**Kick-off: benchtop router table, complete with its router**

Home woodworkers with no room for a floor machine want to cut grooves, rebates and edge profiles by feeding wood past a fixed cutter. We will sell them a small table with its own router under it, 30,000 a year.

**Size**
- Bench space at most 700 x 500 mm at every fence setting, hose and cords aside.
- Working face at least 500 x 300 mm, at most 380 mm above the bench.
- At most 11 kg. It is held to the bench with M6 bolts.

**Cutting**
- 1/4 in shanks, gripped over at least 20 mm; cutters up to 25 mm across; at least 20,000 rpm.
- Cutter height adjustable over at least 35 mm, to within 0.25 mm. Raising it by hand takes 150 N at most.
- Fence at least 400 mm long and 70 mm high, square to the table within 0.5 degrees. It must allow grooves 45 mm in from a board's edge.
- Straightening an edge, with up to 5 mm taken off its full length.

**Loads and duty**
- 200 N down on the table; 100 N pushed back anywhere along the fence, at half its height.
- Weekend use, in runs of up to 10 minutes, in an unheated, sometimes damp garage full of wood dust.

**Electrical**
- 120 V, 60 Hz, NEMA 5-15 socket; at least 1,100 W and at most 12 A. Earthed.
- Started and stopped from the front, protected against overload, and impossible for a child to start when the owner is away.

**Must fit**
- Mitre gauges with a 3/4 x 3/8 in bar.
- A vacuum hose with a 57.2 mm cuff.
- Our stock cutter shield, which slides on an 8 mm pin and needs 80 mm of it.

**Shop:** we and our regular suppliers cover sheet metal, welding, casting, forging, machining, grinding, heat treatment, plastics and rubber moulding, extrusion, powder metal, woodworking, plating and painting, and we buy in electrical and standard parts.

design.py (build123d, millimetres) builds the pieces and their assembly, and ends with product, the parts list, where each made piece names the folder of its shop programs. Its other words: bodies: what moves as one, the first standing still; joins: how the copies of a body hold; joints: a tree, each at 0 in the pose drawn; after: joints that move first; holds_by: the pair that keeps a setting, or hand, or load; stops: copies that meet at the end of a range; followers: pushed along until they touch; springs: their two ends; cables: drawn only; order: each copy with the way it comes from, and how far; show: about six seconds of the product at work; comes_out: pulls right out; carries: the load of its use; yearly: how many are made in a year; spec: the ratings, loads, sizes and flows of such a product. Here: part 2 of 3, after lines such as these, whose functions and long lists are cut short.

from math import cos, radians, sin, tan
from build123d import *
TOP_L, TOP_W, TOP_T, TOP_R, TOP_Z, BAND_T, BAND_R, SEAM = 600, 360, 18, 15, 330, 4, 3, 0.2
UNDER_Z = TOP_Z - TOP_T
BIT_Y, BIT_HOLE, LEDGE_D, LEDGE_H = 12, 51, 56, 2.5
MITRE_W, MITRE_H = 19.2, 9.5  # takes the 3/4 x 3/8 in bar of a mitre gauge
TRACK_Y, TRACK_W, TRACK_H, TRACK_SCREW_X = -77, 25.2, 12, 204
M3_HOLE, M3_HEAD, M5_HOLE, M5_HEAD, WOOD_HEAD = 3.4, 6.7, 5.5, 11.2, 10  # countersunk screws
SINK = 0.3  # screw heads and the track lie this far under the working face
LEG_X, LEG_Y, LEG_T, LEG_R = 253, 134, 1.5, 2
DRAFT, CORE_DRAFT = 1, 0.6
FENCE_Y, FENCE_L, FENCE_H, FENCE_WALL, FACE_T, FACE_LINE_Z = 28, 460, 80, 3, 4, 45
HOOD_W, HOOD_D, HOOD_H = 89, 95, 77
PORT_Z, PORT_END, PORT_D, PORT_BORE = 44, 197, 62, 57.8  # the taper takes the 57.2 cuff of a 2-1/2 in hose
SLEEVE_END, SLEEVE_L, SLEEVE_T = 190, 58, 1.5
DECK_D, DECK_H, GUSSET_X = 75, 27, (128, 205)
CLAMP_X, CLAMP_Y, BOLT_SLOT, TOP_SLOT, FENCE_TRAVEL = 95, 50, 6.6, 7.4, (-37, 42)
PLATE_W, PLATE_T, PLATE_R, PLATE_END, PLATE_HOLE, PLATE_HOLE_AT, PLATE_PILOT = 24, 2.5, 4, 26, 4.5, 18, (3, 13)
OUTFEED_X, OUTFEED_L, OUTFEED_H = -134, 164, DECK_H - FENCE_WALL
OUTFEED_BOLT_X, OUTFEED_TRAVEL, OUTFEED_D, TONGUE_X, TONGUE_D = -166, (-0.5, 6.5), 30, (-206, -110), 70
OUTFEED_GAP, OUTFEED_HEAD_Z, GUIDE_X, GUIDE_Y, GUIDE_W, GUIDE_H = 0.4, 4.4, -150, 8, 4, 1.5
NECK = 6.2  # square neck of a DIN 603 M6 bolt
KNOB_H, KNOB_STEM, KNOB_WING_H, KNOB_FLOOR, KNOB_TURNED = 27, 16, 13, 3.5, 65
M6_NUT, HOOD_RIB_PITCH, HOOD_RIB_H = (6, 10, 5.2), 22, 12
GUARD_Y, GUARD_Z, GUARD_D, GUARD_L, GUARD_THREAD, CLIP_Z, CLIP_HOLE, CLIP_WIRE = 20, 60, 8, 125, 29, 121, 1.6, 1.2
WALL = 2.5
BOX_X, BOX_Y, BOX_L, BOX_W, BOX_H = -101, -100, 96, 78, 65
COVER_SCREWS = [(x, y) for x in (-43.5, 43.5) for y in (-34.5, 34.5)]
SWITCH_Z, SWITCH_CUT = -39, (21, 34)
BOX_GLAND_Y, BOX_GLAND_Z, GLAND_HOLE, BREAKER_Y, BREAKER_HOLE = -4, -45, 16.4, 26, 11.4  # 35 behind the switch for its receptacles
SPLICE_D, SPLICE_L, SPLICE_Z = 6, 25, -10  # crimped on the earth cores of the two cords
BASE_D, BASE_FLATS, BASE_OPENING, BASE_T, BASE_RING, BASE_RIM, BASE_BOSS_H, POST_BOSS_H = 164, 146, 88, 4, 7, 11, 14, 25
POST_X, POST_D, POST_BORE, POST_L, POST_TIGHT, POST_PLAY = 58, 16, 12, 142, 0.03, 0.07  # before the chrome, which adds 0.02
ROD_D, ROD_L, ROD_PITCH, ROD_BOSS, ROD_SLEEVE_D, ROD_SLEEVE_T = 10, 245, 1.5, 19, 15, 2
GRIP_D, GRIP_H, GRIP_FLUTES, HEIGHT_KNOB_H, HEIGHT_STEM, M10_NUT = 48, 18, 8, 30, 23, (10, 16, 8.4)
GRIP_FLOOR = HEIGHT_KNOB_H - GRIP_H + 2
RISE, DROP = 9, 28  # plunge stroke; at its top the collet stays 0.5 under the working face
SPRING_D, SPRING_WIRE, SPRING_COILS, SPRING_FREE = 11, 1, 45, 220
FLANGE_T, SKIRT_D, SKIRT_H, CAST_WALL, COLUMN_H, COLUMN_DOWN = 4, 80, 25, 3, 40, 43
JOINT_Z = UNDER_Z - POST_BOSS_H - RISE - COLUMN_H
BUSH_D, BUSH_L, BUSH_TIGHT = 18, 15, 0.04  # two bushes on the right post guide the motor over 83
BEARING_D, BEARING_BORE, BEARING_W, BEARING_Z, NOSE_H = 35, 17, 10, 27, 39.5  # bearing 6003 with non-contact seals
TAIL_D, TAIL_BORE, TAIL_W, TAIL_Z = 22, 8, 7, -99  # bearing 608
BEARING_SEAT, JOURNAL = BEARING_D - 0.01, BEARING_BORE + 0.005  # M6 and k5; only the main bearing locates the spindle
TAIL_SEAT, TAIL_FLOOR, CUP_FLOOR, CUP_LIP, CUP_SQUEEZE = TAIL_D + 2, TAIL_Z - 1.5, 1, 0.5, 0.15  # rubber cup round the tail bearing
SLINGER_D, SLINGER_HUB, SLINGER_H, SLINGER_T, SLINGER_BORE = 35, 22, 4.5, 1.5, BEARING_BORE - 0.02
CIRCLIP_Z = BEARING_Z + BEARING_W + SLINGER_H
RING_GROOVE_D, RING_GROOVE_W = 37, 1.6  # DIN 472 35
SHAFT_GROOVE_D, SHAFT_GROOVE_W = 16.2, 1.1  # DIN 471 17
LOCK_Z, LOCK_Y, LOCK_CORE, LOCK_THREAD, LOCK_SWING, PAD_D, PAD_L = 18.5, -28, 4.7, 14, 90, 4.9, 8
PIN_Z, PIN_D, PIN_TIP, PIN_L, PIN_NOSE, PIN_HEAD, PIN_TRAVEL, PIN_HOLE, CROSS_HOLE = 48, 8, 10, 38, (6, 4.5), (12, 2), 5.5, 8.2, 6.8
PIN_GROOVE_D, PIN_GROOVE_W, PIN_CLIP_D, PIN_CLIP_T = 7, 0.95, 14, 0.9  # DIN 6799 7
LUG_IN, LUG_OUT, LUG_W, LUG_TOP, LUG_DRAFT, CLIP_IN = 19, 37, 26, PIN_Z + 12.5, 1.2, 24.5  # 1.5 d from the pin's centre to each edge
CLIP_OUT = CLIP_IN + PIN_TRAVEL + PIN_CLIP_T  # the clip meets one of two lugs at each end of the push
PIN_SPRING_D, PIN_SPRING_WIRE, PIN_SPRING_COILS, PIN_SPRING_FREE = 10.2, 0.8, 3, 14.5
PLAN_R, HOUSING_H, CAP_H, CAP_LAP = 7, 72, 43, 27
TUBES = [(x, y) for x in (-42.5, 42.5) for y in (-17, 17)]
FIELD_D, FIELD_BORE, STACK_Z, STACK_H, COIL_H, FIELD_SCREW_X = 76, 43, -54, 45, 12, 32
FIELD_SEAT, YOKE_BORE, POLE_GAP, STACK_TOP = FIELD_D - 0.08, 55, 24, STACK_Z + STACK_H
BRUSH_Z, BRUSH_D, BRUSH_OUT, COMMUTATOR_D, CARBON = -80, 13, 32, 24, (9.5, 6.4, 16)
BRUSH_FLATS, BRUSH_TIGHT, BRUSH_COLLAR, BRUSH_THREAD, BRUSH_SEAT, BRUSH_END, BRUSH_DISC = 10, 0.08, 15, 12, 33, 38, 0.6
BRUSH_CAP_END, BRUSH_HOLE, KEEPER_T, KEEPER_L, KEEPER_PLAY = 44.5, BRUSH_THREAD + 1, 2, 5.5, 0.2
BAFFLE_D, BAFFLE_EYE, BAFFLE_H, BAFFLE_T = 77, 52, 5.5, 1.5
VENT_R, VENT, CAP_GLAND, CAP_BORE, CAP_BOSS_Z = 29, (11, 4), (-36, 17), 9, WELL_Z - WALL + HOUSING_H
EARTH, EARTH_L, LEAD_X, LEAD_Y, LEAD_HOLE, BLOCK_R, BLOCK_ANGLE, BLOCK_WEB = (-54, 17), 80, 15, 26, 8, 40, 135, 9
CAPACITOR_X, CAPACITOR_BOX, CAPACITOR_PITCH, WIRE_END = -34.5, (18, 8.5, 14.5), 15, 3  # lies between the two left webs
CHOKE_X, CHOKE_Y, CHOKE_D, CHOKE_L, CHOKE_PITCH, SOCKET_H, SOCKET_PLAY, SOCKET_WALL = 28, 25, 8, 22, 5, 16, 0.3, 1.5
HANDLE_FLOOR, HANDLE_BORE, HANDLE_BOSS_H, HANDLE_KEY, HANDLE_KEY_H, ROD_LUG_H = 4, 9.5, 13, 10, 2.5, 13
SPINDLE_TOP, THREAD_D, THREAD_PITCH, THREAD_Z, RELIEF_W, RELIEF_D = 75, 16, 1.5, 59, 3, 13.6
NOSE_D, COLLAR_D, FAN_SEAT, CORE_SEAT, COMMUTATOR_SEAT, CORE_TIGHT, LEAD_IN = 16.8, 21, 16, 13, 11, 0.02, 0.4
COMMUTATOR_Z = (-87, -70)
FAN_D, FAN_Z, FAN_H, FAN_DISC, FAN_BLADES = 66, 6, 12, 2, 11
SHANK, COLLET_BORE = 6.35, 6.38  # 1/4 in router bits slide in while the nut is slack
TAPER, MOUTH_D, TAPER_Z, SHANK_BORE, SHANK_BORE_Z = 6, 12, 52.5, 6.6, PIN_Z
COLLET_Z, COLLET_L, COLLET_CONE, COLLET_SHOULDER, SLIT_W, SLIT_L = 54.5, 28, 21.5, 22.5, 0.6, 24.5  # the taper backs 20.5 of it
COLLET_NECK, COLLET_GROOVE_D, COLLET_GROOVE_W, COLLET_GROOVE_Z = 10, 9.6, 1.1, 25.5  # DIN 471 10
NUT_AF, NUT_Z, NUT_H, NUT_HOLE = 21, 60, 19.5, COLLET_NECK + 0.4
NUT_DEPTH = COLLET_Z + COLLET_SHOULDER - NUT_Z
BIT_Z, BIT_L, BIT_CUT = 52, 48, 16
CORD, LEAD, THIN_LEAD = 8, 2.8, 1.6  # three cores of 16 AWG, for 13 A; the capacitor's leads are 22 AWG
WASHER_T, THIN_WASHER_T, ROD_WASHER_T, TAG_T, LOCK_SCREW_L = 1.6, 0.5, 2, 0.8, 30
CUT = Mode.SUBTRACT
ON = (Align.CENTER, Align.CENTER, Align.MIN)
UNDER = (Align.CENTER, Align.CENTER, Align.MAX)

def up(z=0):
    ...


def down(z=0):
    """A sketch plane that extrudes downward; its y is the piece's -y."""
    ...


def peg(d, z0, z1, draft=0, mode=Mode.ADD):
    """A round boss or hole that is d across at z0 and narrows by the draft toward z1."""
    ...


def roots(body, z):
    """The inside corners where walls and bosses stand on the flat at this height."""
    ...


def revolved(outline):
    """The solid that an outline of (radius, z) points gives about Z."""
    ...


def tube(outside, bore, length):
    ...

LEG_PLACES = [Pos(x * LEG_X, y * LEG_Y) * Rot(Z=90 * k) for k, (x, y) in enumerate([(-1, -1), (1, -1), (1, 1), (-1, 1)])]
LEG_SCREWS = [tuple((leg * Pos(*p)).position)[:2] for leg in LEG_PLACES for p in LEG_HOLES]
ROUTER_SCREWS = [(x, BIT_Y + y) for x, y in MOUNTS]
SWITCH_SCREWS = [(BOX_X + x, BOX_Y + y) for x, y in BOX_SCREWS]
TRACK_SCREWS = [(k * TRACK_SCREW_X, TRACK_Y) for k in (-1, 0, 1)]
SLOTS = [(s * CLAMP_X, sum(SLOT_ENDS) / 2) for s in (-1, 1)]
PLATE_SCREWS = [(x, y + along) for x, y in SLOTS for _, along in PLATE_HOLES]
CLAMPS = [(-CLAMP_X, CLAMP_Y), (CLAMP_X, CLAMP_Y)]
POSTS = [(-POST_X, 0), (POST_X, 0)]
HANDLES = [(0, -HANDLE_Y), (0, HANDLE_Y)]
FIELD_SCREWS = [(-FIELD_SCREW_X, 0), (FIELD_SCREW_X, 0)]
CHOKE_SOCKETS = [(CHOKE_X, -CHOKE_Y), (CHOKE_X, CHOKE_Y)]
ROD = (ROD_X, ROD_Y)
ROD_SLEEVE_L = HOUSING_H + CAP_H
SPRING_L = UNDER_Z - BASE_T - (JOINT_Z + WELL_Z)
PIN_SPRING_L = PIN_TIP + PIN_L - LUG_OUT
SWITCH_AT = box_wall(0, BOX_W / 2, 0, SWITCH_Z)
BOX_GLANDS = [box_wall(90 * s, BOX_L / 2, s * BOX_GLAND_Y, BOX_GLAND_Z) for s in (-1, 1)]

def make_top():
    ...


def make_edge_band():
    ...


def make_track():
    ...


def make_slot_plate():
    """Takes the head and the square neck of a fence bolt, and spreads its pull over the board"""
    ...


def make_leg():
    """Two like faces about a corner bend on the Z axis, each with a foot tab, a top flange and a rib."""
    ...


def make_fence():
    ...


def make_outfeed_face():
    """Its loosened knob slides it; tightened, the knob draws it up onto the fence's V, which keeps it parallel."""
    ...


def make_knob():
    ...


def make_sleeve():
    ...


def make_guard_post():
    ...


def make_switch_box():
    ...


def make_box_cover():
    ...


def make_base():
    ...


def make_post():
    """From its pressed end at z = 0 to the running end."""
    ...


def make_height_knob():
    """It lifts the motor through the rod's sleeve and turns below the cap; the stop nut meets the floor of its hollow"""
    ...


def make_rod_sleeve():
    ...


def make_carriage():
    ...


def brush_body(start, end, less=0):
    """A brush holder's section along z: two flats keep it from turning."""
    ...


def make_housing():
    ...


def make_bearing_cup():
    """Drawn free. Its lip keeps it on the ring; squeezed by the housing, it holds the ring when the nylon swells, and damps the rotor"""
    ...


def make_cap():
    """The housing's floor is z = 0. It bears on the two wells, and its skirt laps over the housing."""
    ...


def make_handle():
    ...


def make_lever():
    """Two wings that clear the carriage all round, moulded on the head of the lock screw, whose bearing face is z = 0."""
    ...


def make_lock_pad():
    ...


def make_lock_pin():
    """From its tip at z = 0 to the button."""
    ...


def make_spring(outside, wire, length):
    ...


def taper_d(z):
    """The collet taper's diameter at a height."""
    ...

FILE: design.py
# The spindle's steps from tail to nose: diameter, from, to
SPINDLE_STEPS = [(TAIL_BORE + 0.005, TAIL_Z, TAIL_Z + TAIL_W), (COMMUTATOR_SEAT + CORE_TIGHT, TAIL_Z + TAIL_W, COMMUTATOR_Z[1] + 2),
                 (CORE_SEAT + CORE_TIGHT, COMMUTATOR_Z[1] + 2, STACK_TOP), (FAN_SEAT + 0.1, STACK_TOP, FAN_Z + FAN_H), (COLLAR_D, FAN_Z + FAN_H, BEARING_Z),
                 (JOURNAL, BEARING_Z, CIRCLIP_Z), (SHAFT_GROOVE_D, CIRCLIP_Z, CIRCLIP_Z + SHAFT_GROOVE_W), (NOSE_D, CIRCLIP_Z + SHAFT_GROOVE_W, THREAD_Z - RELIEF_W),
                 (RELIEF_D, THREAD_Z - RELIEF_W, THREAD_Z), (THREAD_D, THREAD_Z, SPINDLE_TOP)]


def make_spindle():
    with BuildPart() as spindle:
        for step in SPINDLE_STEPS:
            peg(*step)
        rims = spindle.edges().filter_by(GeomType.CIRCLE).sort_by(Axis.Z)
        chamfer([rims[0], rims[-1]], 0.8)
        for _, start, _ in SPINDLE_STEPS[1:4]:  # lead-ins for commutator, stack and fan
            chamfer(spindle.edges().filter_by(GeomType.CIRCLE).filter_by_position(Axis.Z, start, start).sort_by(SortBy.RADIUS)[-1], LEAD_IN)
        peg(MOUTH_D, SPINDLE_TOP, TAPER_Z, TAPER, CUT)
        peg(SHANK_BORE, SPINDLE_TOP, SHANK_BORE_Z, mode=CUT)
        with Locations(Pos(Z=PIN_Z) * Rot(X=90)):
            Cylinder(CROSS_HOLE / 2, COLLAR_D, mode=CUT)
    return spindle.part


def make_fan():
    with BuildPart() as fan:
        peg(FAN_D, FAN_H - FAN_DISC, FAN_H, DRAFT)
        peg(FAN_SEAT + 6, 0, FAN_H - FAN_DISC, -DRAFT)
        with BuildSketch(down(FAN_H - FAN_DISC)):
            with PolarLocations(FAN_D / 2 - 0.5, FAN_BLADES):
                Rectangle(16, 1.6, align=(Align.MAX, Align.CENTER))
        extrude(amount=FAN_H - 3, taper=DRAFT)
        fillet(roots(fan.part, FAN_H - FAN_DISC).filter_by(GeomType.CIRCLE), 1)
        Hole(FAN_SEAT / 2)
    return fan.part


def make_slinger():
    """Turns with the spindle and roofs the main bearing against chips"""
    with BuildPart() as slinger:
        peg(SLINGER_HUB, 0, SLINGER_H)
        peg(SLINGER_D, SLINGER_H - SLINGER_T, SLINGER_H)
        fillet(roots(slinger.part, SLINGER_H - SLINGER_T), 0.5)
        Hole(SLINGER_BORE / 2)
    return slinger.part


def make_baffle():
    """Its skirt stands on the field's stack and its shoulder lies under the carriage, so that the fan draws only through the field's bore."""
    skirt, eye, wall = BAFFLE_D / 2, BAFFLE_EYE / 2, SKIRT_D / 2 - CAST_WALL - 0.7
    with BuildPart() as baffle:
        with BuildSketch(Plane.XZ) as section:
            Polygon((skirt, STACK_TOP), (skirt - 0.2, 0), (wall, 0), (wall - 0.2, BAFFLE_H), (eye, BAFFLE_H), (eye, BAFFLE_H - BAFFLE_T), (wall - BAFFLE_T - 0.2, BAFFLE_H - BAFFLE_T),
                    (wall - BAFFLE_T, -BAFFLE_T), (skirt - 2, -BAFFLE_T), (skirt - 1.8, STACK_TOP), align=None)
            fillet(section.vertices().filter_by(lambda v: v.X > eye + 1 and v.Y > 1), 0.6)
        revolve()
    return baffle.part


def make_collet():
    """Slit from both ends, so that the taper closes its whole length. The nut pushes on its shoulder, and draws it out by the circlip on its neck."""
    with BuildPart() as collet:
        peg(taper_d(COLLET_Z), 0, COLLET_CONE, -TAPER)
        peg(taper_d(COLLET_Z + COLLET_CONE), COLLET_CONE, COLLET_SHOULDER)
        peg(COLLET_NECK, COLLET_SHOULDER, COLLET_GROOVE_Z)
        peg(COLLET_GROOVE_D, COLLET_GROOVE_Z, COLLET_GROOVE_Z + COLLET_GROOVE_W)
        peg(COLLET_NECK, COLLET_GROOVE_Z + COLLET_GROOVE_W, COLLET_L)
        Hole(COLLET_BORE / 2)
        with Locations(Pos(Z=COLLET_L), Pos(Z=SLIT_L) * Rot(Z=90)):
            Box(2 * MOUTH_D, SLIT_W, SLIT_L, align=UNDER, mode=CUT)
    return collet.part


def make_collet_nut():
    blank = revolved([(0, 0), (NUT_AF / 2, 0), (NUT_AF / 2 + 2, 2), (NUT_AF / 2 + 2, NUT_H - 2), (NUT_AF / 2, NUT_H), (0, NUT_H)])
    with BuildPart() as nut:
        with BuildSketch():
            RegularPolygon(NUT_AF / 2, 6, major_radius=False)
        extrude(amount=NUT_H)
        add(blank, mode=Mode.INTERSECT)
        peg(THREAD_D, 0, NUT_DEPTH, mode=CUT)
        peg(THREAD_D + 0.4, NUT_DEPTH - RELIEF_W, NUT_DEPTH, mode=CUT)
        Hole(NUT_HOLE / 2)
    return nut.part


# ---- Bought parts


def make_screw(d, length, head, height):
    return revolved([(0, -length), (d / 2, -length), (d / 2, 0), (head / 2, 0), (head / 2, height / 2), (head / 3, height), (0, height)])


def make_sunk_screw(d, length, head):
    return revolved([(0, -length), (d / 2, -length), (d / 2, (d - head) / 2), (head / 2, 0), (d / 3, 0), (d / 3, -d / 3), (0, -d / 3)])


def make_nut(d, flats, height):
    with BuildPart() as nut:
        with BuildSketch():
            RegularPolygon(flats / 2, 6, major_radius=False)
            Circle(d / 2, mode=CUT)
        extrude(amount=height)
    return nut.part


def make_hex_screw():
    with BuildPart() as screw:
        with BuildSketch():
            RegularPolygon(10 / 2, 6, major_radius=False)
        extrude(amount=4)
        peg(6, 0, -LOCK_SCREW_L)
    return screw.part


def make_coach_bolt(length):
    body = make_screw(6, length, 16, 3.4)
    with BuildPart() as bolt:
        add(body)
        with BuildSketch():
            RectangleRounded(NECK, NECK, 0.5)
        extrude(amount=-4)
    return bolt.part


def make_circlip(outside, bore, thick, gap):
    with BuildPart() as clip:
        peg(outside, 0, thick)
        Hole(bore / 2)
        Box(outside, gap, thick, align=(Align.MIN, Align.CENTER, Align.MIN), mode=CUT)
    return clip.part


def make_hairpin():
    hug = (GUARD_D + CLIP_WIRE) / 2
    with BuildPart() as clip:
        with BuildLine() as wire:
            FilletPolyline((9, 0), (-22, 0), (-22, 9), (-15, 9), (-8, 2), (-2, hug), (2, hug), (7, 2), (10, 4), radius=3)
        with BuildSketch(Plane.YZ.offset(9)):
            Circle(CLIP_WIRE / 2)
        sweep(path=wire.wire())
    return clip.part


def make_field():
    with BuildPart() as field:
        peg(FIELD_D, STACK_Z, STACK_TOP)
        with BuildSketch(up(STACK_Z - COIL_H)):  # end turns of the two coils
            Circle(FIELD_D / 2 - 4)
            Rectangle(48, FIELD_D, mode=Mode.INTERSECT)
        extrude(amount=STACK_H + 2 * COIL_H)
        with BuildSketch(up(STACK_Z - COIL_H)):  # the cooling air passes between the poles, along the armature and the coils' sides
            Circle(YOKE_BORE / 2)
            Rectangle(FIELD_D, POLE_GAP, mode=Mode.INTERSECT)
        extrude(amount=STACK_H + 2 * COIL_H, mode=CUT)
        Hole(FIELD_BORE / 2)
        with Locations(*FIELD_SCREWS):
            Hole(4.5 / 2)
    return field.part


def make_armature():
    """The commutator has a seat of its own, and the stack stops against the spindle's shoulder."""
    core, (end, riser) = FIELD_BORE / 2 - 0.5, COMMUTATOR_Z
    blank = revolved([(0, end), (COMMUTATOR_D / 2, end), (COMMUTATOR_D / 2, riser), (core - 3, STACK_Z - 8), (core - 2, STACK_Z), (core, STACK_Z),
                      (core, STACK_TOP), (core - 2, STACK_TOP), (core - 3, STACK_TOP + 8), (core - 9, STACK_TOP + COIL_H), (0, STACK_TOP + COIL_H)])
    with BuildPart() as armature:
        add(blank)
        Hole(COMMUTATOR_SEAT / 2)
        peg(CORE_SEAT, riser, STACK_TOP, mode=CUT)
        peg(FAN_SEAT + 0.6, STACK_TOP, STACK_TOP + COIL_H, mode=CUT)
    return armature.part

def make_brush_holder():
    """Along z from the motor's axis, like the brush and its cap."""
    body = brush_body(COMMUTATOR_D / 2 + 2, BRUSH_OUT)
    with BuildPart() as holder:
        add(body)
        peg(BRUSH_COLLAR, BRUSH_OUT, BRUSH_END)
        Box(CARBON[0] + 0.1, CARBON[1] + 0.1, BRUSH_END, align=ON, mode=CUT)
        peg(BRUSH_THREAD, BRUSH_SEAT, BRUSH_END, mode=CUT)
    return holder.part


def make_brush():
    """Carbon, spring and contact disc; the carbon is ground to the commutator."""
    with BuildPart() as brush:
        Box(CARBON[0], CARBON[1], COMMUTATOR_D / 2 + CARBON[2], align=ON)
        Cylinder(COMMUTATOR_D / 2, CARBON[0], rotation=(0, 90, 0), mode=CUT)
        peg(5.5, COMMUTATOR_D / 2 + CARBON[2], BRUSH_SEAT)
        peg(10.5, BRUSH_SEAT, BRUSH_SEAT + BRUSH_DISC)
    return brush.part


def make_brush_cap():
    """A headless plug that fills the hole in the motor's cap, and keeps a finger away from the live holder."""
    with BuildPart() as cap:
        peg(BRUSH_THREAD, BRUSH_SEAT + BRUSH_DISC, BRUSH_CAP_END)
        with Locations((0, 0, BRUSH_CAP_END)):
            Box(9, 1.5, 1.5, align=UNDER, mode=CUT)
    return cap.part


def make_terminal_block():
    """Two ways along y, with the fixing screw between them."""
    with BuildPart() as block:
        Box(18, 17, 14, align=ON)
        Hole(3.2 / 2)
        peg(6, BLOCK_WEB, 14, mode=CUT)
        with BuildSketch(Plane.XZ):
            with Locations((-5, 5), (5, 5)):
                Circle(3.2 / 2)
        extrude(amount=17, both=True, mode=CUT)
    return block.part


def make_capacitor():
    with BuildPart() as capacitor:
        Box(*CAPACITOR_BOX, align=ON)
        with GridLocations(CAPACITOR_PITCH, 0, 2, 1):
            peg(0.8, CAPACITOR_BOX[2], CAPACITOR_BOX[2] + WIRE_END)
    return capacitor.part


def make_choke():
    """Ferrite rod and winding in their sleeve, with both wire ends on top."""
    with BuildPart() as choke:
        peg(CHOKE_D, 0, CHOKE_L)
        chamfer(choke.edges().filter_by(GeomType.CIRCLE), 0.5)
        with GridLocations(0, CHOKE_PITCH, 1, 2):
            peg(1.2, CHOKE_L, CHOKE_L + WIRE_END)
    return choke.part


def make_standoff():
    body = make_nut(4, 7, EARTH_L)
    with BuildPart() as standoff:
        add(body)
        peg(4, -6, EARTH_L - 10)
    return standoff.part


def make_bit():
    with BuildPart() as bit:
        peg(SHANK, 0, BIT_L)
        with BuildSketch(up(BIT_L)):
            with PolarLocations(0, 2):
                Polygon((1, 0), (4, 0), (2, 4), (-1.5, 4), (0.2, 1.6), align=None)
        extrude(amount=-BIT_CUT, mode=CUT)
    return bit.part


def make_switch():
    """The panel's face is z = 0."""
    w, h = SWITCH_CUT[0] - 0.2, SWITCH_CUT[1] - 0.2
    with BuildPart() as switch:
        Box(w + 5, h + 6, 3, align=ON)
        Box(w, h, 24, align=UNDER)
        with BuildSketch(Plane.YZ):  # barbs behind the panel
            Polygon((-h / 2, -9), (h / 2, -9), (h / 2 + 0.7, -WALL), (-h / 2 - 0.7, -WALL), align=None)
        extrude(amount=4, both=True)
        with GridLocations(w, 0, 2, 1):
            Box(4.2, h, 10, align=ON)
        with Locations((0, 0, -24)), GridLocations(11, 20, 2, 2):
            Box(0.8, 6.3, 8, align=UNDER)
    return switch.part


def make_paddle():
    with BuildPart() as paddle:
        with BuildSketch(Plane.YZ):
            Polygon((12, 3.2), (-4, 3.2), (-4, 13), (12, 10), align=None)
            with Locations((12, 6.6)):
                Circle(3.4)
        extrude(amount=8.1, both=True)
        with Locations((0, -1, 8)):
            Box(8, 6, 3, mode=CUT)
    return paddle.part


def make_key():
    with BuildPart() as key:
        with Locations((0, -10, 8)):
            Box(15, 12, 9.6)
        fillet(key.edges().filter_by(Axis.X).group_by(Axis.Y)[0], 2)
        with Locations((0, -1, 8)):
            Box(8.06, 6, 3.06)
    return key.part


def make_breaker():
    """The panel's inner face is z = 0."""
    with BuildPart() as breaker:
        Box(29, 14, 28, align=ON)
        peg(11, 0, -10)
        peg(7, -10, -15)
        with Locations((0, 0, 28)), GridLocations(16, 0, 2, 1):
            Box(0.8, 6.3, 8, align=ON)
    return breaker.part


def make_gland():
    return revolved([(CORD / 2, -8), (8, -8), (8, 0), (10.6, 0), (10.6, 19), (7.6, 25), (CORD / 2, 25)])


def make_ring_terminal():
    with BuildPart() as terminal:
        peg(8, 0, TAG_T)
        Hole(4.3 / 2)
        with Locations((5, 0)):
            Box(3, 3, TAG_T, align=ON)
        with Locations((6.5, 0)):
            peg(3.4, 0, 8)
    return terminal.part


def make_plug():
    """NEMA 5-15P: the cord enters at the origin, the pins point along x."""
    with BuildPart() as plug:
        for x, w, h in ((14, 17, 15), (46, 27, 23)):
            with BuildSketch(Plane.YZ.offset(x)):
                RectangleRounded(w, h, 5)
        loft()
        with Locations(Rot(Y=90)):
            peg(9.5, 0, 14)
            for x in (0, 5, 10):  # ribs of the strain relief
                peg(11 + x / 10, x, x + 3.5)
        with Locations((46, 0, 4.5)), GridLocations(0, 12.7, 1, 2):
            Box(16, 1.5, 6.35, align=(Align.MIN, Align.CENTER, Align.CENTER))
        with Locations(Pos(46, 0, -7.4) * Rot(Y=90)):
            peg(4.75, 0, 20)
    return plug.part


# ---- Assembly

FLIP = Rot(X=180)
TOP = Pos(Z=TOP_Z)
FENCE = Pos(0, FENCE_Y, TOP_Z)
GUARD = FENCE * Pos(0, GUARD_Y)
BOX = Pos(BOX_X, BOX_Y, UNDER_Z)
BASE = Pos(0, BIT_Y, UNDER_Z)
MOTOR = Pos(0, BIT_Y, JOINT_Z)
CAP = MOTOR * Pos(Z=-HOUSING_H)
PIN = MOTOR * Pos(Z=PIN_Z) * Rot(X=90)
LOCK = MOTOR * Pos(POST_X, 0, LOCK_Z) * Rot(X=90)
LEVER = LOCK * Pos(Z=POST_D / 2 + PAD_L + LOCK_SCREW_L - POST_PLAY / 2)
SWITCH = BOX * SWITCH_AT
BREAKER = BOX * Pos(0, BREAKER_Y, -BOX_H)
SPLICE = BOX * Pos(0, BOX_GLAND_Y, SPLICE_Z)
GLANDS = [*[BOX * g for g in BOX_GLANDS], CAP * Pos(*CAP_GLAND, -CAP_H) * FLIP]
EARTH_STUD = MOTOR * Pos(*EARTH) * FLIP
EARTH_TAG = EARTH_STUD * Pos(Z=EARTH_L)
BLOCK = CAP * Rot(Z=BLOCK_ANGLE) * Pos(BLOCK_R) * FLIP
CAPACITOR = CAP * Pos(CAPACITOR_X) * FLIP
CHOKES = [CAP * Pos(*p) * FLIP for p in CHOKE_SOCKETS]
BRUSHES = [MOTOR * Pos(Z=BRUSH_Z) * Rot(Z=90) * Rot(Y=turn) for turn in (-90, 90)]
KNOBS = [FENCE * Pos(x, CLAMP_Y, DECK_H + WASHER_T) * Rot(Z=turn) for x, turn in ((-CLAMP_X, 0), (CLAMP_X, KNOB_TURNED), (OUTFEED_BOLT_X, 0))]
ROD_SLEEVE = MOTOR * Pos(*ROD) * FLIP
HEIGHT_KNOB = ROD_SLEEVE * Pos(Z=ROD_SLEEVE_L + ROD_WASHER_T)
PLUG = Pos(-266, -197, 11.5) * Rot(Z=208)

if __name__ == "__main__":
    leg, knob, post, handle, brush, gland = make_leg(), make_knob(), make_post(), make_handle(), make_brush(), make_gland()
    m5_screw, m3_screw, wood_screw = make_sunk_screw(5, 30, M5_HEAD), make_sunk_screw(3, 14, M3_HEAD), make_sunk_screw(5, 35, WOOD_HEAD)
    slot_plate, plate_screw, brush_holder, brush_cap = make_slot_plate(), make_screw(4.2, 13, 8, 3.5), make_brush_holder(), make_brush_cap()
    m3_nut, m5_nut, m6_nut, m10_nut = make_nut(3, 5.5, 4), make_nut(5, 8, 6.2), make_nut(*M6_NUT), make_nut(*M10_NUT)
    m3_washer, m6_washer, m8_washer, bush = tube(7, 3.2, THIN_WASHER_T), tube(18, 6.4, WASHER_T), tube(16, 8.4, WASHER_T), tube(BUSH_D + BUSH_TIGHT, POST_D, BUSH_L)
    fence_bolt, gland_nut, spring = make_coach_bolt(60), make_nut(16, 20, 5), make_spring(SPRING_D, SPRING_WIRE, SPRING_L)
    cover_screw, housing_screw, field_screw, handle_screw = make_screw(3.5, 13, 6.6, 2.9), make_screw(4.2, 19, 8, 3.5), make_screw(4.2, 60, 8, 3.5), make_screw(5, 16, 8.5, 5)
    assembly = Compound(children=[
        TOP * make_top(),  # Top-1
        TOP * make_edge_band(),  # Edge band-1
        TOP * Pos(0, TRACK_Y, -SINK) * make_track(),  # Track-1
        *[TOP * Pos(*p, -MITRE_H - 2 * SINK) * m3_screw for p in TRACK_SCREWS],  # Track screw
        *[Pos(*p, UNDER_Z) * FLIP * m3_washer for p in TRACK_SCREWS],  # Track washer
        *[Pos(*p, UNDER_Z - THIN_WASHER_T) * FLIP * m3_nut for p in TRACK_SCREWS],  # Track nut
        *[Pos(*p, UNDER_Z - PLATE_T) * slot_plate for p in SLOTS],  # Slot plate
        *[Pos(*p, UNDER_Z - PLATE_T) * FLIP * plate_screw for p in PLATE_SCREWS],  # Plate screw
        *[place * leg for place in LEG_PLACES],  # Leg
        *[TOP * Pos(*p, -SINK) * m5_screw for p in LEG_SCREWS + ROUTER_SCREWS],  # Table screw
        *[Pos(*p, UNDER_Z - LEG_T) * FLIP * m5_nut for p in LEG_SCREWS],  # Leg nut
        FENCE * make_fence(),  # Fence-1
        FENCE * Pos(Z=OUTFEED_GAP) * make_outfeed_face(),  # Outfeed face-1
        FENCE * Pos(0, SLEEVE_END - SLEEVE_L, PORT_Z) * Rot(X=-90) * make_sleeve(),  # Port sleeve-1
        *[FENCE * Pos(*p, -TOP_T - PLATE_T) * FLIP * fence_bolt for p in CLAMPS],  # Fence bolt
        FENCE * Pos(OUTFEED_BOLT_X, CLAMP_Y, OUTFEED_HEAD_Z) * FLIP * make_coach_bolt(35),  # Outfeed bolt-1
        *[place * Pos(Z=-WASHER_T) * m6_washer for place in KNOBS],  # Knob washer
        *[place * knob for place in KNOBS],  # Knob
        *[place * Pos(Z=KNOB_FLOOR) * m6_nut for place in KNOBS],  # Knob nut
        GUARD * Pos(Z=GUARD_Z) * make_guard_post(),  # Guard post-1
        GUARD * Pos(Z=GUARD_Z + CLIP_Z) * make_hairpin(),  # Hairpin clip-1
        *[place * m8_washer for place in (GUARD * Pos(Z=HOOD_H), GUARD * Pos(Z=HOOD_H - FENCE_WALL) * FLIP)],  # Washer
        GUARD * Pos(Z=HOOD_H + WASHER_T) * make_nut(8, 13, 6.8),  # Nut-1
        GUARD * Pos(Z=HOOD_H - FENCE_WALL - WASHER_T) * FLIP * make_nut(8, 13, 9.2),  # Guard lock nut-1
        BOX * make_switch_box(),  # Switch box-1
        BOX * Pos(Z=-BOX_H) * make_box_cover(),  # Box cover-1
        *[TOP * Pos(*p, -SINK) * wood_screw for p in SWITCH_SCREWS],  # Box screw
        *[BOX * Pos(*p, -BOX_H - WALL) * FLIP * cover_screw for p in COVER_SCREWS],  # Cover screw
        SWITCH * make_switch(),  # Switch-1
        SWITCH * make_paddle(),  # Switch paddle-1
        SWITCH * make_key(),  # Switch key-1
        BREAKER * make_breaker(),  # Breaker-1
        BREAKER * Pos(Z=-WALL) * FLIP * make_nut(11, 14, 3),  # Breaker nut-1
        *[place * gland for place in GLANDS],  # Gland
        *[place * Pos(Z=-WALL) * FLIP * gland_nut for place in GLANDS],  # Gland nut
        SPLICE * Pos(-SPLICE_L / 2) * Rot(Y=90) * tube(SPLICE_D, LEAD, SPLICE_L),  # Earth splice-1
        PLUG * make_plug(),  # Plug-1
        BASE * make_base(),  # Base-1
        *[BASE * Pos(*p, -BASE_T) * FLIP * post for p in POSTS],  # Post
        *[BASE * Pos(*p, -BASE_T) * FLIP * spring for p in POSTS],  # Plunge spring
        BASE * Pos(*ROD, -2) * revolved([(0, 0), (0, -ROD_L), (ROD_D / 2, -ROD_L), (ROD_D / 2, 0)]),  # Height rod-1
        BASE * Pos(*ROD, -BASE_BOSS_H) * FLIP * m10_nut,  # Rod nut-1
        ROD_SLEEVE * make_rod_sleeve(),  # Rod sleeve-1
        ROD_SLEEVE * Pos(Z=ROD_SLEEVE_L) * tube(20, 10.5, ROD_WASHER_T),  # Rod washer-1
        HEIGHT_KNOB * make_height_knob(),  # Height knob-1
        HEIGHT_KNOB * Pos(Z=KNOB_FLOOR) * m10_nut,  # Height nut-1
        HEIGHT_KNOB * Pos(Z=GRIP_FLOOR + DROP) * make_nut(10, 16, 11.4),  # Stop nut-1
        MOTOR * make_carriage(),  # Carriage-1
        *[MOTOR * Pos(*POSTS[1], z) * bush for z in (-COLUMN_DOWN, COLUMN_H - BUSH_L)],  # Bush
        LOCK * Pos(Z=(POST_D - POST_PLAY) / 2) * make_lock_pad(),  # Lock pad-1
        LEVER * make_hex_screw(),  # Lock screw-1
        LEVER * make_lever(),  # Lock lever-1
        PIN * Pos(Z=PIN_TIP) * make_lock_pin(),  # Lock pin-1
        PIN * Pos(Z=LUG_OUT) * make_spring(PIN_SPRING_D, PIN_SPRING_WIRE, PIN_SPRING_L),  # Pin spring-1
        PIN * Pos(Z=CLIP_OUT - PIN_CLIP_T) * Rot(Z=-90) * make_circlip(PIN_CLIP_D, PIN_GROOVE_D, PIN_CLIP_T, 5.8),  # Pin clip-1
        MOTOR * Pos(Z=BEARING_Z) * tube(BEARING_D, 23.2, BEARING_W),  # Main bearing outer-1
        MOTOR * Pos(Z=BEARING_Z) * tube(22.8, BEARING_BORE, BEARING_W),  # Main bearing inner-1
        MOTOR * Pos(Z=BEARING_Z - 1.5) * make_circlip(RING_GROOVE_D, 30.5, 1.5, 5),  # Bore circlip-1
        MOTOR * Pos(Z=BEARING_Z + BEARING_W) * make_slinger(),  # Slinger-1
        MOTOR * Pos(Z=CIRCLIP_Z) * make_circlip(21, SHAFT_GROOVE_D, 1, 3),  # Shaft circlip-1
        MOTOR * Pos(Z=TAIL_Z) * tube(TAIL_D, 12.9, TAIL_W),  # Tail bearing outer-1
        MOTOR * Pos(Z=TAIL_Z) * tube(12.5, TAIL_BORE, TAIL_W),  # Tail bearing inner-1
        MOTOR * Pos(Z=TAIL_FLOOR) * make_bearing_cup(),  # Bearing cup-1
        MOTOR * make_spindle(),  # Spindle-1
        MOTOR * Pos(Z=FAN_Z) * make_fan(),  # Fan-1
        MOTOR * make_armature(),  # Armature-1
        MOTOR * Pos(Z=COLLET_Z) * make_collet(),  # Collet-1
        MOTOR * Pos(Z=NUT_Z) * make_collet_nut(),  # Collet nut-1
        MOTOR * Pos(Z=COLLET_Z + COLLET_GROOVE_Z + COLLET_GROOVE_W - 1) * make_circlip(14, COLLET_GROOVE_D, 1, 2),  # Collet circlip-1
        MOTOR * Pos(Z=BIT_Z) * make_bit(),  # Bit-1
        MOTOR * make_housing(),  # Housing-1
        MOTOR * make_field(),  # Field-1

        MOTOR * make_baffle(),  # Baffle-1
        *[MOTOR * Pos(*p, STACK_TOP) * field_screw for p in FIELD_SCREWS],  # Field screw
        *[place * brush_holder for place in BRUSHES],  # Brush holder
        *[place * brush for place in BRUSHES],  # Brush
        *[place * brush_cap for place in BRUSHES],  # Brush cap
        BLOCK * make_terminal_block(),  # Terminal block-1
        BLOCK * Pos(Z=BLOCK_WEB) * make_screw(2.9, 19, 5.5, 2.4),  # Block screw-1
        CAPACITOR * make_capacitor(),  # Capacitor-1
        *[place * make_choke() for place in CHOKES],  # Choke
        EARTH_STUD * make_standoff(),  # Earth stud-1
        EARTH_TAG * make_ring_terminal(),  # Earth terminal-1
        EARTH_TAG * Pos(Z=TAG_T) * tube(8, 4.3, THIN_WASHER_T),  # Earth washer-1
        EARTH_TAG * Pos(Z=TAG_T + THIN_WASHER_T) * make_screw(4, 6, 8, 3.1),  # Earth screw-1
        CAP * make_cap(),  # Cap-1
        *[place * housing_screw for place in [MOTOR * Pos(*p, FLANGE_T) for p in TUBES] + [CAP * Pos(*p, CAP_BOSS_Z - 3) * FLIP for p in POSTS]],  # Housing screw
        *[MOTOR * Pos(*p) * handle for p in HANDLES],  # Handle
        *[MOTOR * Pos(*p, -HANDLE_FLOOR) * FLIP * handle_screw for p in HANDLES],  # Handle screw
    ])


def at(place, x=0, y=0, z=0):
    return [round(v, 2) for v in (place * Pos(x, y, z)).position]


def out(place, way=1):
    return [round(way * v, 4) for v in Plane(place).z_dir]


def copies(name, first, last):
    return [f"{name}-{k}" for k in range(first, last + 1)]


def made(folder, material, finish, **more):
    return {"folder": folder, "material": material, "finish": finish, **more}


def bought(name, material, finish, **more):
    return {"bought": name, "material": material, "finish": finish, **more}


def thread(male, d, pitch, z0, z1):
    return [{"male": male, "d": d, "pitch": pitch, "from": [0, 0, z0], "to": [0, 0, z1]}]


def put(names, way, travel):
    return {"put": [names] if isinstance(names, str) else names, "from": way, "travel": travel}


def lead(colour, body, *points, d=LEAD):
    return {"d": d, "finish": f"{colour} plastic", "through": [[body, p] for p in points]}


def laid(body, points, start, end):
    """Places and headings, about 20 apart, along a cord that runs smoothly through the points."""
    path = Spline(*map(tuple, points), tangents=(tuple(start), tuple(end)), tangent_scalars=(1, 1))
    steps = round(path.length / 20)
    return [[body, [round(v, 2) for v in path @ (k / steps)], [round(v, 4) for v in path % (k / steps)]] for k in range(steps + 1)]


ABOVE, BELOW, FRONT, BACK, LEFT, RIGHT = [0, 0, 1], [0, 0, -1], [0, -1, 0], [0, 1, 0], [-1, 0, 0], [1, 0, 0]
BLACK, ORANGE = "#1c1d1e plastic", "#e2661c plastic"
SWITCH_NAME = "keyed paddle switch, two-pole, 125 V 20 A"
SUPPLY_END, ROUTER_START, ROUTER_END = [at(g, z=-8) for g in GLANDS]
COIL_END = STACK_Z - COIL_H
HANK = [(-207, -101, 249), (-211, -97, 212), (-201, -97, 179), (-193, -97, 150), (-190, -98, 129), (-186, -99, 109), (-181, -102, 89), (-168, -109, 64), (-143, -103, 34), (-130, -74, 21),
        (-122, -35, 5), (-104, -16, 11), (-83, -18, 27), (-75, -51, 43), (-105, -83, 27), (-124, -85, 17), (-148, -89, 16), (-168, -101, 19), (-180, -119, 34), (-210, -163, 70),
        (-248, -172, 49), (-249, -163, 21), (-232, -153, 8), (-203, -145, 7), (-183, -127, 6), (-161, -113, 7), (-132, -107, 20), (-97, -109, 29), (-70, -82, 25), (-80, -54, 14),
        (-103, -49, 7), (-124, -60, 5), (-158, -79, 5), (-206, -75, 5), (-226, -92, 5), (-225, -119, 8), (-205, -133, 17), (-172, -120, 26), (-145, -92, 8), (-109, -64, 9),
        (-88, -69, 20), (-81, -94, 37), (-122, -122, 42), (-156, -120, 17), (-176, -134, 6), (-195, -151, 5), (-216, -168, 5), (-235, -183, 6)]
# The router cord turns down beside the box, passes in front of the handle and loops up into the cap
CORD_DROP, CORD_LOOP = [(-5, -104, 259), (5, -104, 236)], [(2, -103, 185), (0, -80, 136), (-10, -36, 82), (-23, -4, 64), (-34, 19, 73)]

product = {
    "name": "Benchtop router table with plunge router",
    "yearly": 30000,
    "pieces": {
        "Top": made("top", "MDF", "#e3e1dc plastic", inside="MDF"),
        "Edge band": made("edge_band", "ABS", BLACK),
        "Track": made("track", "aluminium 6063-T6", "aluminium"),
        "Slot plate": made("slot_plate", "steel DC01", "zinc steel"),
        "Leg": made("leg", "steel DC01", "black paint"),
        "Fence": made("fence", "ABS", BLACK),
        "Outfeed face": made("outfeed_face", "ABS", BLACK),
        "Port sleeve": made("sleeve", "ABS", "white plastic"),
        "Knob": made("knob", "PA6-GF30", BLACK),
        "Guard post": made("guard_post", "steel C45", "zinc steel", threads=thread(True, GUARD_D, 1.25, 0, GUARD_THREAD)),
        "Switch box": made("switch_box", "ABS V0", BLACK),
        "Box cover": made("box_cover", "ABS V0", BLACK),
        "Base": made("base", "aluminium A380", "aluminium", threads=[{"male": False, "d": ROD_D, "pitch": ROD_PITCH, "from": [*ROD, 0], "to": [*ROD, -BASE_BOSS_H]}]),
        "Post": made("post", "steel C45", "chrome"),
        "Plunge spring": made("plunge_spring", "spring steel", "blackened steel"),
        "Rod sleeve": made("rod_sleeve", "aluminium 6063-T6", "aluminium"),
        "Height knob": made("height_knob", "PA6-GF30", BLACK),
        "Carriage": made("carriage", "aluminium A380", "aluminium"),
        "Lock pad": made("lock_pad", "brass C360", "brass"),
        "Lock lever": made("lever", "PA6-GF30", BLACK),
        "Lock pin": made("lock_pin", "bolt steel 23MnB4", "blackened steel"),
        "Pin spring": made("pin_spring", "spring steel", "blackened steel"),
        "Spindle": made("spindle", "alloy steel 42CrMo4", "steel", threads=thread(True, THREAD_D, THREAD_PITCH, THREAD_Z, SPINDLE_TOP)),
        "Fan": made("fan", "PA6-GF30", BLACK),
        "Slinger": made("slinger", "sintered steel", "blackened steel"),
        "Bearing cup": made("bearing_cup", "rubber NBR", "black rubber"),
        "Baffle": made("baffle", "PA6-GF30 V0", BLACK),
        "Collet": made("collet", "alloy steel 42CrMo4", "steel"),
        "Collet nut": made("collet_nut", "steel C45", "blackened steel", threads=thread(False, THREAD_D, THREAD_PITCH, 0, NUT_DEPTH - RELIEF_W)),
        "Housing": made("housing", "PA6-GF30 V0", ORANGE),
        "Cap": made("cap", "PA6-GF30 V0", ORANGE),
        "Handle": made("handle", "PA6-GF30", BLACK),
        # The table screws in the base and the handle screws have a locking patch, which the sizes leave out
        **{name: {"bought": size} for name, size in {
            "Track washer": "ISO7089 M3", "Track nut": "ISO10511 M3", "Table screw": "ISO10642 M5x30", "Leg nut": "ISO7040 M5", "Plate screw": "TAPPING 4.2x13",
            "Knob nut": "ISO4032 M6", "Washer": "ISO7089 M8", "Nut": "ISO4032 M8", "Guard lock nut": "ISO7040 M8", "Box screw": "WOOD 5x35",
            "Cover screw": "TAPPING 3.5x13", "Gland": "GLAND M16", "Height rod": f"ROD M10x{ROD_L}", "Rod nut": "ISO4032 M10", "Rod washer": "ISO7089 M10",
            "Height nut": "ISO4032 M10", "Stop nut": "ISO7040 M10", "Lock screw": f"ISO4017 M6x{LOCK_SCREW_L}", "Pin clip": "DIN6799 7",
            "Tail bearing outer": "BEARING 608", "Tail bearing inner": "BEARING 608", "Field screw": "TAPPING 4.2x60", "Earth screw": "ISO7045 M4x6",
            "Block screw": "TAPPING 2.9x19", "Housing screw": "TAPPING 4.2x19", "Handle screw": "ISO4762 M5x16"}.items()},
        "Track screw": {"bought": "ISO10642 M3x14", "finish": "zinc steel"},
        **{f"Main bearing {ring}": bought("ball bearing 6003-2RZ C3", "bearing steel 100Cr6", "steel") for ring in ("outer", "inner")},
        "Fence bolt": bought("square-neck bolt DIN 603 M6x60", "steel", "zinc steel", threads=thread(True, 6, 1, -42, -60)),
        "Outfeed bolt": bought("square-neck bolt DIN 603 M6x35", "steel", "zinc steel", threads=thread(True, 6, 1, -17, -35)),
        "Knob washer": bought("large washer ISO 7093 M6", "steel", "zinc steel"),
        "Earth washer": bought("toothed lock washer DIN 6797 A 4.3", "spring steel", "zinc steel"),
        "Hairpin clip": bought("hairpin clip 1.2 mm for an 8 mm pin", "spring steel", "zinc steel", flexible=True),
        "Switch": bought(SWITCH_NAME, "PA6", BLACK, grams=25),
        "Switch paddle": bought(SWITCH_NAME, "PA6", "#a8202a plastic"),
        "Switch key": bought("safety key for the paddle", "PA6", "#e0a030 plastic"),
        "Breaker": bought("thermal circuit breaker 125 V 12 A, push to reset", "bakelite", BLACK, grams=20, threads=thread(True, 11, 1, 0, -10)),
        "Breaker nut": bought("panel nut M11x1", "PA6", BLACK, threads=thread(False, 11, 1, 0, 3)),
        "Gland nut": bought("nylon lock nut M16x1.5", "PA6", BLACK, threads=thread(False, 16, 1.5, 0, 5)),
        "Plug": bought("mains plug NEMA 5-15P 125 V 15 A, moulded on the cord", "PVC", BLACK, grams=35),
        "Bush": bought("wrapped bronze bush ISO 3547 16x18x15", "phosphor bronze", "bronze"),
        "Bore circlip": bought("circlip DIN 472 35", "spring steel", "blackened steel", flexible=True),
        "Shaft circlip": bought("circlip DIN 471 17", "spring steel", "blackened steel", flexible=True),
        "Collet circlip": bought("circlip DIN 471 10", "spring steel", "blackened steel", flexible=True),
        # Field and armature are one motor set. Its winder is sent the spindle with the fan on, and builds the armature on it
        "Field": bought("wound field of a universal motor, 120 V 11 A 1300 W 23000 rpm", "steel", "steel", grams=1000),
        "Armature": bought("armature built on the spindle: stack and commutator pressed on, wound, impregnated, commutator skimmed true to the journals, "
                           "rotor balanced with its fan in two planes to ISO 21940 G2.5", "steel", "copper", grams=560),
        "Brush holder": bought("brass brush holder for a screw cap", "brass", "brass", threads=thread(False, BRUSH_THREAD, 1, BRUSH_SEAT, BRUSH_END)),
        "Brush": bought("carbon brush 6.4 x 9.5 x 16 with spring and contact disc", "carbon", "blackened steel", grams=3),
        "Brush cap": bought("slotted screw cap M12x1 of the holder, headless", "bakelite", BLACK, threads=thread(True, BRUSH_THREAD, 1, BRUSH_SEAT + BRUSH_DISC, BRUSH_END)),
        "Terminal block": bought("screw terminal block, two ways, 300 V 20 A", "PA6", "white plastic", grams=6),
        # The capacitor lies across the supply behind the switch, so the windings discharge it
        "Capacitor": bought("X2 suppression capacitor 0.22 uF 275 V AC, 110 C, with insulated leads", "PBT-GF30 V0", "#d8c040 plastic", grams=3),
        "Choke": bought("rod-core suppression choke 4 uH 12 A, sleeved", "copper", BLACK, grams=6),
        "Earth stud": bought(f"hexagon standoff M4x{EARTH_L}, male and female", "brass", "brass", threads=thread(True, 4, 0.7, 0, -6) + thread(False, 4, 0.7, EARTH_L, EARTH_L - 8)),
        "Earth terminal": bought("ring terminal M4", "brass", "brass"),
        "Earth splice": bought("insulated crimp butt splice, tinned, 16-14 AWG, 600 V", "copper", "#2a5fb0 plastic", grams=1),
        "Bit": bought("straight router bit 1/4 in, two flutes", "tool steel", "blackened steel"),
    },
    "bodies": {
        "frame": [],
        "fence": ["Fence-1", "Port sleeve-1", "Guard post-1", "Hairpin clip-1", "Washer-1", "Washer-2", "Nut-1", "Guard lock nut-1", *copies("Knob washer", 1, 2)],
        **{f"bolt {k}": [name] for k, name in enumerate(["Fence bolt-1", "Fence bolt-2", "Outfeed bolt-1"], 1)},
        "outfeed": ["Outfeed face-1", "Knob washer-3"],
        **{f"knob {k}": [f"Knob-{k}", f"Knob nut-{k}"] for k in (1, 2, 3)},
        "paddle": ["Switch paddle-1", "Switch key-1"],
        "height nut": ["Height nut-1", "Height knob-1"],
        "motor": ["Carriage-1", "Housing-1", "Cap-1", "Field-1", "Baffle-1", "Main bearing outer-1", "Tail bearing outer-1", "Bore circlip-1", "Lock pad-1", "Pin spring-1",
                  "Rod sleeve-1", "Rod washer-1", "Bearing cup-1", "Terminal block-1", "Block screw-1", "Capacitor-1", *copies("Choke", 1, 2), "Earth stud-1",
                  "Gland-3", "Gland nut-3", "Earth terminal-1", "Earth washer-1", "Earth screw-1", *copies("Bush", 1, 2), *copies("Housing screw", 1, 6),
                  *[f"{name}-{k}" for name in ("Field screw", "Brush holder", "Brush", "Brush cap", "Handle", "Handle screw") for k in (1, 2)]],
        "lever": ["Lock screw-1", "Lock lever-1"],
        "lock pin": ["Lock pin-1", "Pin clip-1"],
        "rotor": ["Spindle-1", "Fan-1", "Armature-1", "Main bearing inner-1", "Tail bearing inner-1", "Shaft circlip-1", "Slinger-1"],
        "collet nut": ["Collet nut-1", "Collet-1", "Collet circlip-1", "Bit-1"],
    },
    "joins": [
        ["Edge band-1", "Top-1", "glue"], ["Port sleeve-1", "Fence-1", "glue"], ["Hairpin clip-1", "Guard post-1", "clamp"],
        ["Switch-1", "Switch box-1", "snap"], ["Lock lever-1", "Lock screw-1", "overmould"], ["Main bearing outer-1", "Carriage-1", "press"],
        ["Switch key-1", "Switch paddle-1", "press"],  # the key clicks in and pulls out by hand
        ["Tail bearing outer-1", "Bearing cup-1", "press"], ["Bearing cup-1", "Housing-1", "press"], ["Height nut-1", "Height knob-1", "overmould"],
        ["Bit-1", "Collet-1", "clamp"],  # the nut and the taper shut the slits
        *[[name, "Spindle-1", "press"] for name in ("Fan-1", "Armature-1", "Slinger-1", "Main bearing inner-1", "Tail bearing inner-1")],
        *[[f"Knob nut-{k}", f"Knob-{k}", "overmould"] for k in (1, 2, 3)],
        *[[name, "Base-1", "press"] for name in copies("Post", 1, 2)],
        *[[name, "Carriage-1", "press"] for name in copies("Bush", 1, 2)],
        *[[name, "Housing-1", "press"] for name in copies("Brush holder", 1, 2)],
        *[[name, "Housing-1", "glue"] for name in ("Capacitor-1", *copies("Choke", 1, 2))],  # bedded in their pockets with neutral-cure silicone, good to 180 C
    ],
    "joints": [
        {"name": "fence", "type": "slide", "on": "frame", "moves": "fence", "at": at(FENCE), "axis": BACK, "range": list(FENCE_TRAVEL),
         "after": {"knob 1": 180, "knob 2": 180}, "holds_by": ["Knob-1", "Fence bolt-1"]},
        {"name": "outfeed", "type": "slide", "on": "fence", "moves": "outfeed", "at": at(FENCE, OUTFEED_X), "axis": FRONT, "range": list(OUTFEED_TRAVEL),
         "after": {"knob 3": 180}, "holds_by": ["Outfeed bolt-1", "Outfeed face-1"]},
        # A bolt hangs from its knob, and drops by as much as that is undone; half a turn frees the fence
        *[{"name": f"bolt {k}", "type": "slide", "on": on, "moves": f"bolt {k}", "at": at(place), "axis": BELOW, "range": [0, 0.5],
           "after": {f"knob {k}": 180}, "holds_by": [f"Knob-{k}", f"Knob washer-{k}"]} for k, on, place in zip((1, 2, 3), ("fence", "fence", "outfeed"), KNOBS)],
        *[{"name": f"knob {k}", "type": "screw", "on": f"bolt {k}", "moves": f"knob {k}", "at": at(place), "axis": ABOVE, "pitch": 1, "range": [0, 10 * 360], "comes_out": True}
          for k, place in enumerate(KNOBS, 1)],
        {"name": "switch", "type": "hinge", "on": "frame", "moves": "paddle", "at": at(SWITCH, 0, 12, 6.6), "axis": LEFT, "range": [0, 25], "holds_by": ["Switch-1", "Switch paddle-1"]},
        {"name": "height", "type": "screw", "on": "frame", "moves": "height nut", "at": at(HEIGHT_KNOB), "axis": ABOVE, "pitch": ROD_PITCH,
         "range": [-DROP * 360 / ROD_PITCH, RISE * 360 / ROD_PITCH], "after": {"lock": LOCK_SWING}},
        {"name": "plunge", "type": "slide", "on": "frame", "moves": "motor", "at": at(MOTOR), "axis": ABOVE, "range": [-DROP, RISE], "holds_by": ["Lock pad-1", "Post-2"]},
        {"name": "lock", "type": "screw", "on": "motor", "moves": "lever", "at": at(LEVER), "axis": FRONT, "pitch": 1, "range": [0, 12 * 360], "comes_out": True},
        {"name": "spindle lock", "type": "slide", "on": "motor", "moves": "lock pin", "at": at(PIN), "axis": BACK, "range": [0, PIN_TRAVEL]},
        {"name": "spindle", "type": "hinge", "on": "motor", "moves": "rotor", "at": at(MOTOR), "axis": ABOVE},
        {"name": "collet nut", "type": "screw", "on": "rotor", "moves": "collet nut", "at": at(MOTOR), "axis": ABOVE, "pitch": THREAD_PITCH, "range": [0, 11 * 360], "comes_out": True},
    ],
    "followers": [{"joint": "plunge", "between": ["Rod washer-1", "Height knob-1"], "toward": -1}],
    "stops": [
        *[{"joint": "fence", "at": end, "between": ["Fence bolt-1", "Slot plate-1"]} for end in FENCE_TRAVEL],
        *[{"joint": "outfeed", "at": end, "between": ["Outfeed bolt-1", "Fence-1"]} for end in OUTFEED_TRAVEL],
        {"joint": "plunge", "at": RISE, "between": ["Carriage-1", "Base-1"]},
        {"joint": "height", "at": -DROP * 360 / ROD_PITCH, "between": ["Height knob-1", "Stop nut-1"]},
        *[{"joint": "spindle lock", "at": end, "between": ["Pin clip-1", "Carriage-1"]} for end in (0, PIN_TRAVEL)],
    ],
    "springs": [
        *[{"copy": f"Plunge spring-{k}", "from": ["frame", at(BASE, *p, -BASE_T)], "to": ["motor", at(BASE, *p, -BASE_T - SPRING_L)]} for k, p in enumerate(POSTS, 1)],
        {"copy": "Pin spring-1", "from": ["motor", at(PIN, z=LUG_OUT)], "to": ["lock pin", at(PIN, z=PIN_TIP + PIN_L)]},
    ],
    "cables": [
        {"d": CORD, "finish": "black rubber", "through": [["frame", SUPPLY_END, out(GLANDS[0])], *laid("frame", [at(GLANDS[0], z=25), *HANK, at(PLUG)], out(GLANDS[0]), out(PLUG * Rot(Y=90)))]},
        {"d": CORD, "finish": "black rubber", "through": [["frame", ROUTER_START, out(GLANDS[1])], *laid("frame", [at(GLANDS[1], z=25), *CORD_DROP], out(GLANDS[1]), BELOW),
                                                          *laid("motor", [*CORD_LOOP, at(GLANDS[2], z=25)], BELOW, ABOVE), ["motor", ROUTER_END, ABOVE]]},
        # Live: cord, breaker, switch, router cord, terminal block, field, choke, brush; then from the other brush through choke, field, block and switch back to neutral
        lead("black", "frame", SUPPLY_END, at(BOX, -28, 8, -34), at(BREAKER, -16, 0, 52), at(BREAKER, -8, 0, 50), at(BREAKER, -8, 0, 36)),
        lead("black", "frame", at(BREAKER, 8, 0, 36), at(BREAKER, 8, 0, 50), at(BREAKER, 8, -10, 50), at(SWITCH, 5.5, 10, -47), at(SWITCH, 5.5, 10, -32)),
        lead("black", "frame", at(SWITCH, 5.5, -10, -32), at(SWITCH, 5.5, -10, -46), at(BOX, 16, 11, -49), at(BOX, 28, 2, -47), ROUTER_START),
        lead("black", "motor", ROUTER_END, at(BLOCK, -5, -16, 14), at(BLOCK, -5, -12, 6), at(BLOCK, -5, -7, 5)),
        lead("black", "motor", at(BLOCK, -5, 7, 5), at(BLOCK, -5.5, 11, 5), at(CAP, -LEAD_X, LEAD_Y, -3), at(MOTOR, -LEAD_X, LEAD_Y, COIL_END)),
        *[wire for colour, s, choke in zip(("white", "black"), (-1, 1), CHOKES) for wire in (
            lead(colour, "motor", at(MOTOR, LEAD_X, s * LEAD_Y, COIL_END), at(CAP, LEAD_X, s * LEAD_Y, -8), at(MOTOR, 13, s * 24, -98), at(MOTOR, 20, s * 22, -106), at(MOTOR, 26, s * 22, -103),
                 at(choke, 0, s * CHOKE_PITCH / 2, CHOKE_L + WIRE_END)),
            lead(colour, "motor", at(choke, 0, -s * CHOKE_PITCH / 2, CHOKE_L + WIRE_END), at(MOTOR, 25, s * 30, -104), at(MOTOR, 14, s * 34, -106), at(MOTOR, 3, s * 35, -99),
                 at(MOTOR, 0, s * 35, BRUSH_Z - BRUSH_COLLAR / 2)))],
        lead("white", "motor", at(MOTOR, -LEAD_X, -LEAD_Y, COIL_END), at(CAP, -LEAD_X, -LEAD_Y, -8), at(MOTOR, -21, -16, -101), at(MOTOR, -22, 8, -105), at(MOTOR, -18, 32, -95),
             at(BLOCK, 4, 13, 8), at(BLOCK, 5, 7, 5)),
        lead("white", "motor", at(BLOCK, 5, -7, 5), at(BLOCK, 5, -12, 6), at(BLOCK, 3, -13, 16), ROUTER_END),
        lead("white", "frame", ROUTER_START, at(BOX, 28, 2, -54), at(BOX, 10, 14, -57), at(BOX, -4, 13, -54), at(SWITCH, -5.5, -10, -46), at(SWITCH, -5.5, -10, -32)),
        lead("white", "frame", at(SWITCH, -5.5, 10, -32), at(SWITCH, -5.5, 10, -46), at(BOX, -18, 9, -30), at(BOX, -28, 0, -38), SUPPLY_END),
        # The capacitor's leads share the block's two clamps with the cord's cores
        lead("black", "motor", at(CAPACITOR, CAPACITOR_PITCH / 2, 0, CAPACITOR_BOX[2] + WIRE_END), at(MOTOR, -27, 1, -96), at(MOTOR, -28, 6, -100), at(MOTOR, -30, 11, -95),
             at(BLOCK, -7, -15, 9), at(BLOCK, -6, -12, 5), at(BLOCK, -5, -7, 5), d=THIN_LEAD),
        lead("white", "motor", at(CAPACITOR, -CAPACITOR_PITCH / 2, 0, CAPACITOR_BOX[2] + WIRE_END), at(MOTOR, -42, 2, -94), at(MOTOR, -42, 8, -94), at(MOTOR, -42, 14, -85),
             at(BLOCK, 4, -15, 5), at(BLOCK, 5, -7, 5), d=THIN_LEAD),
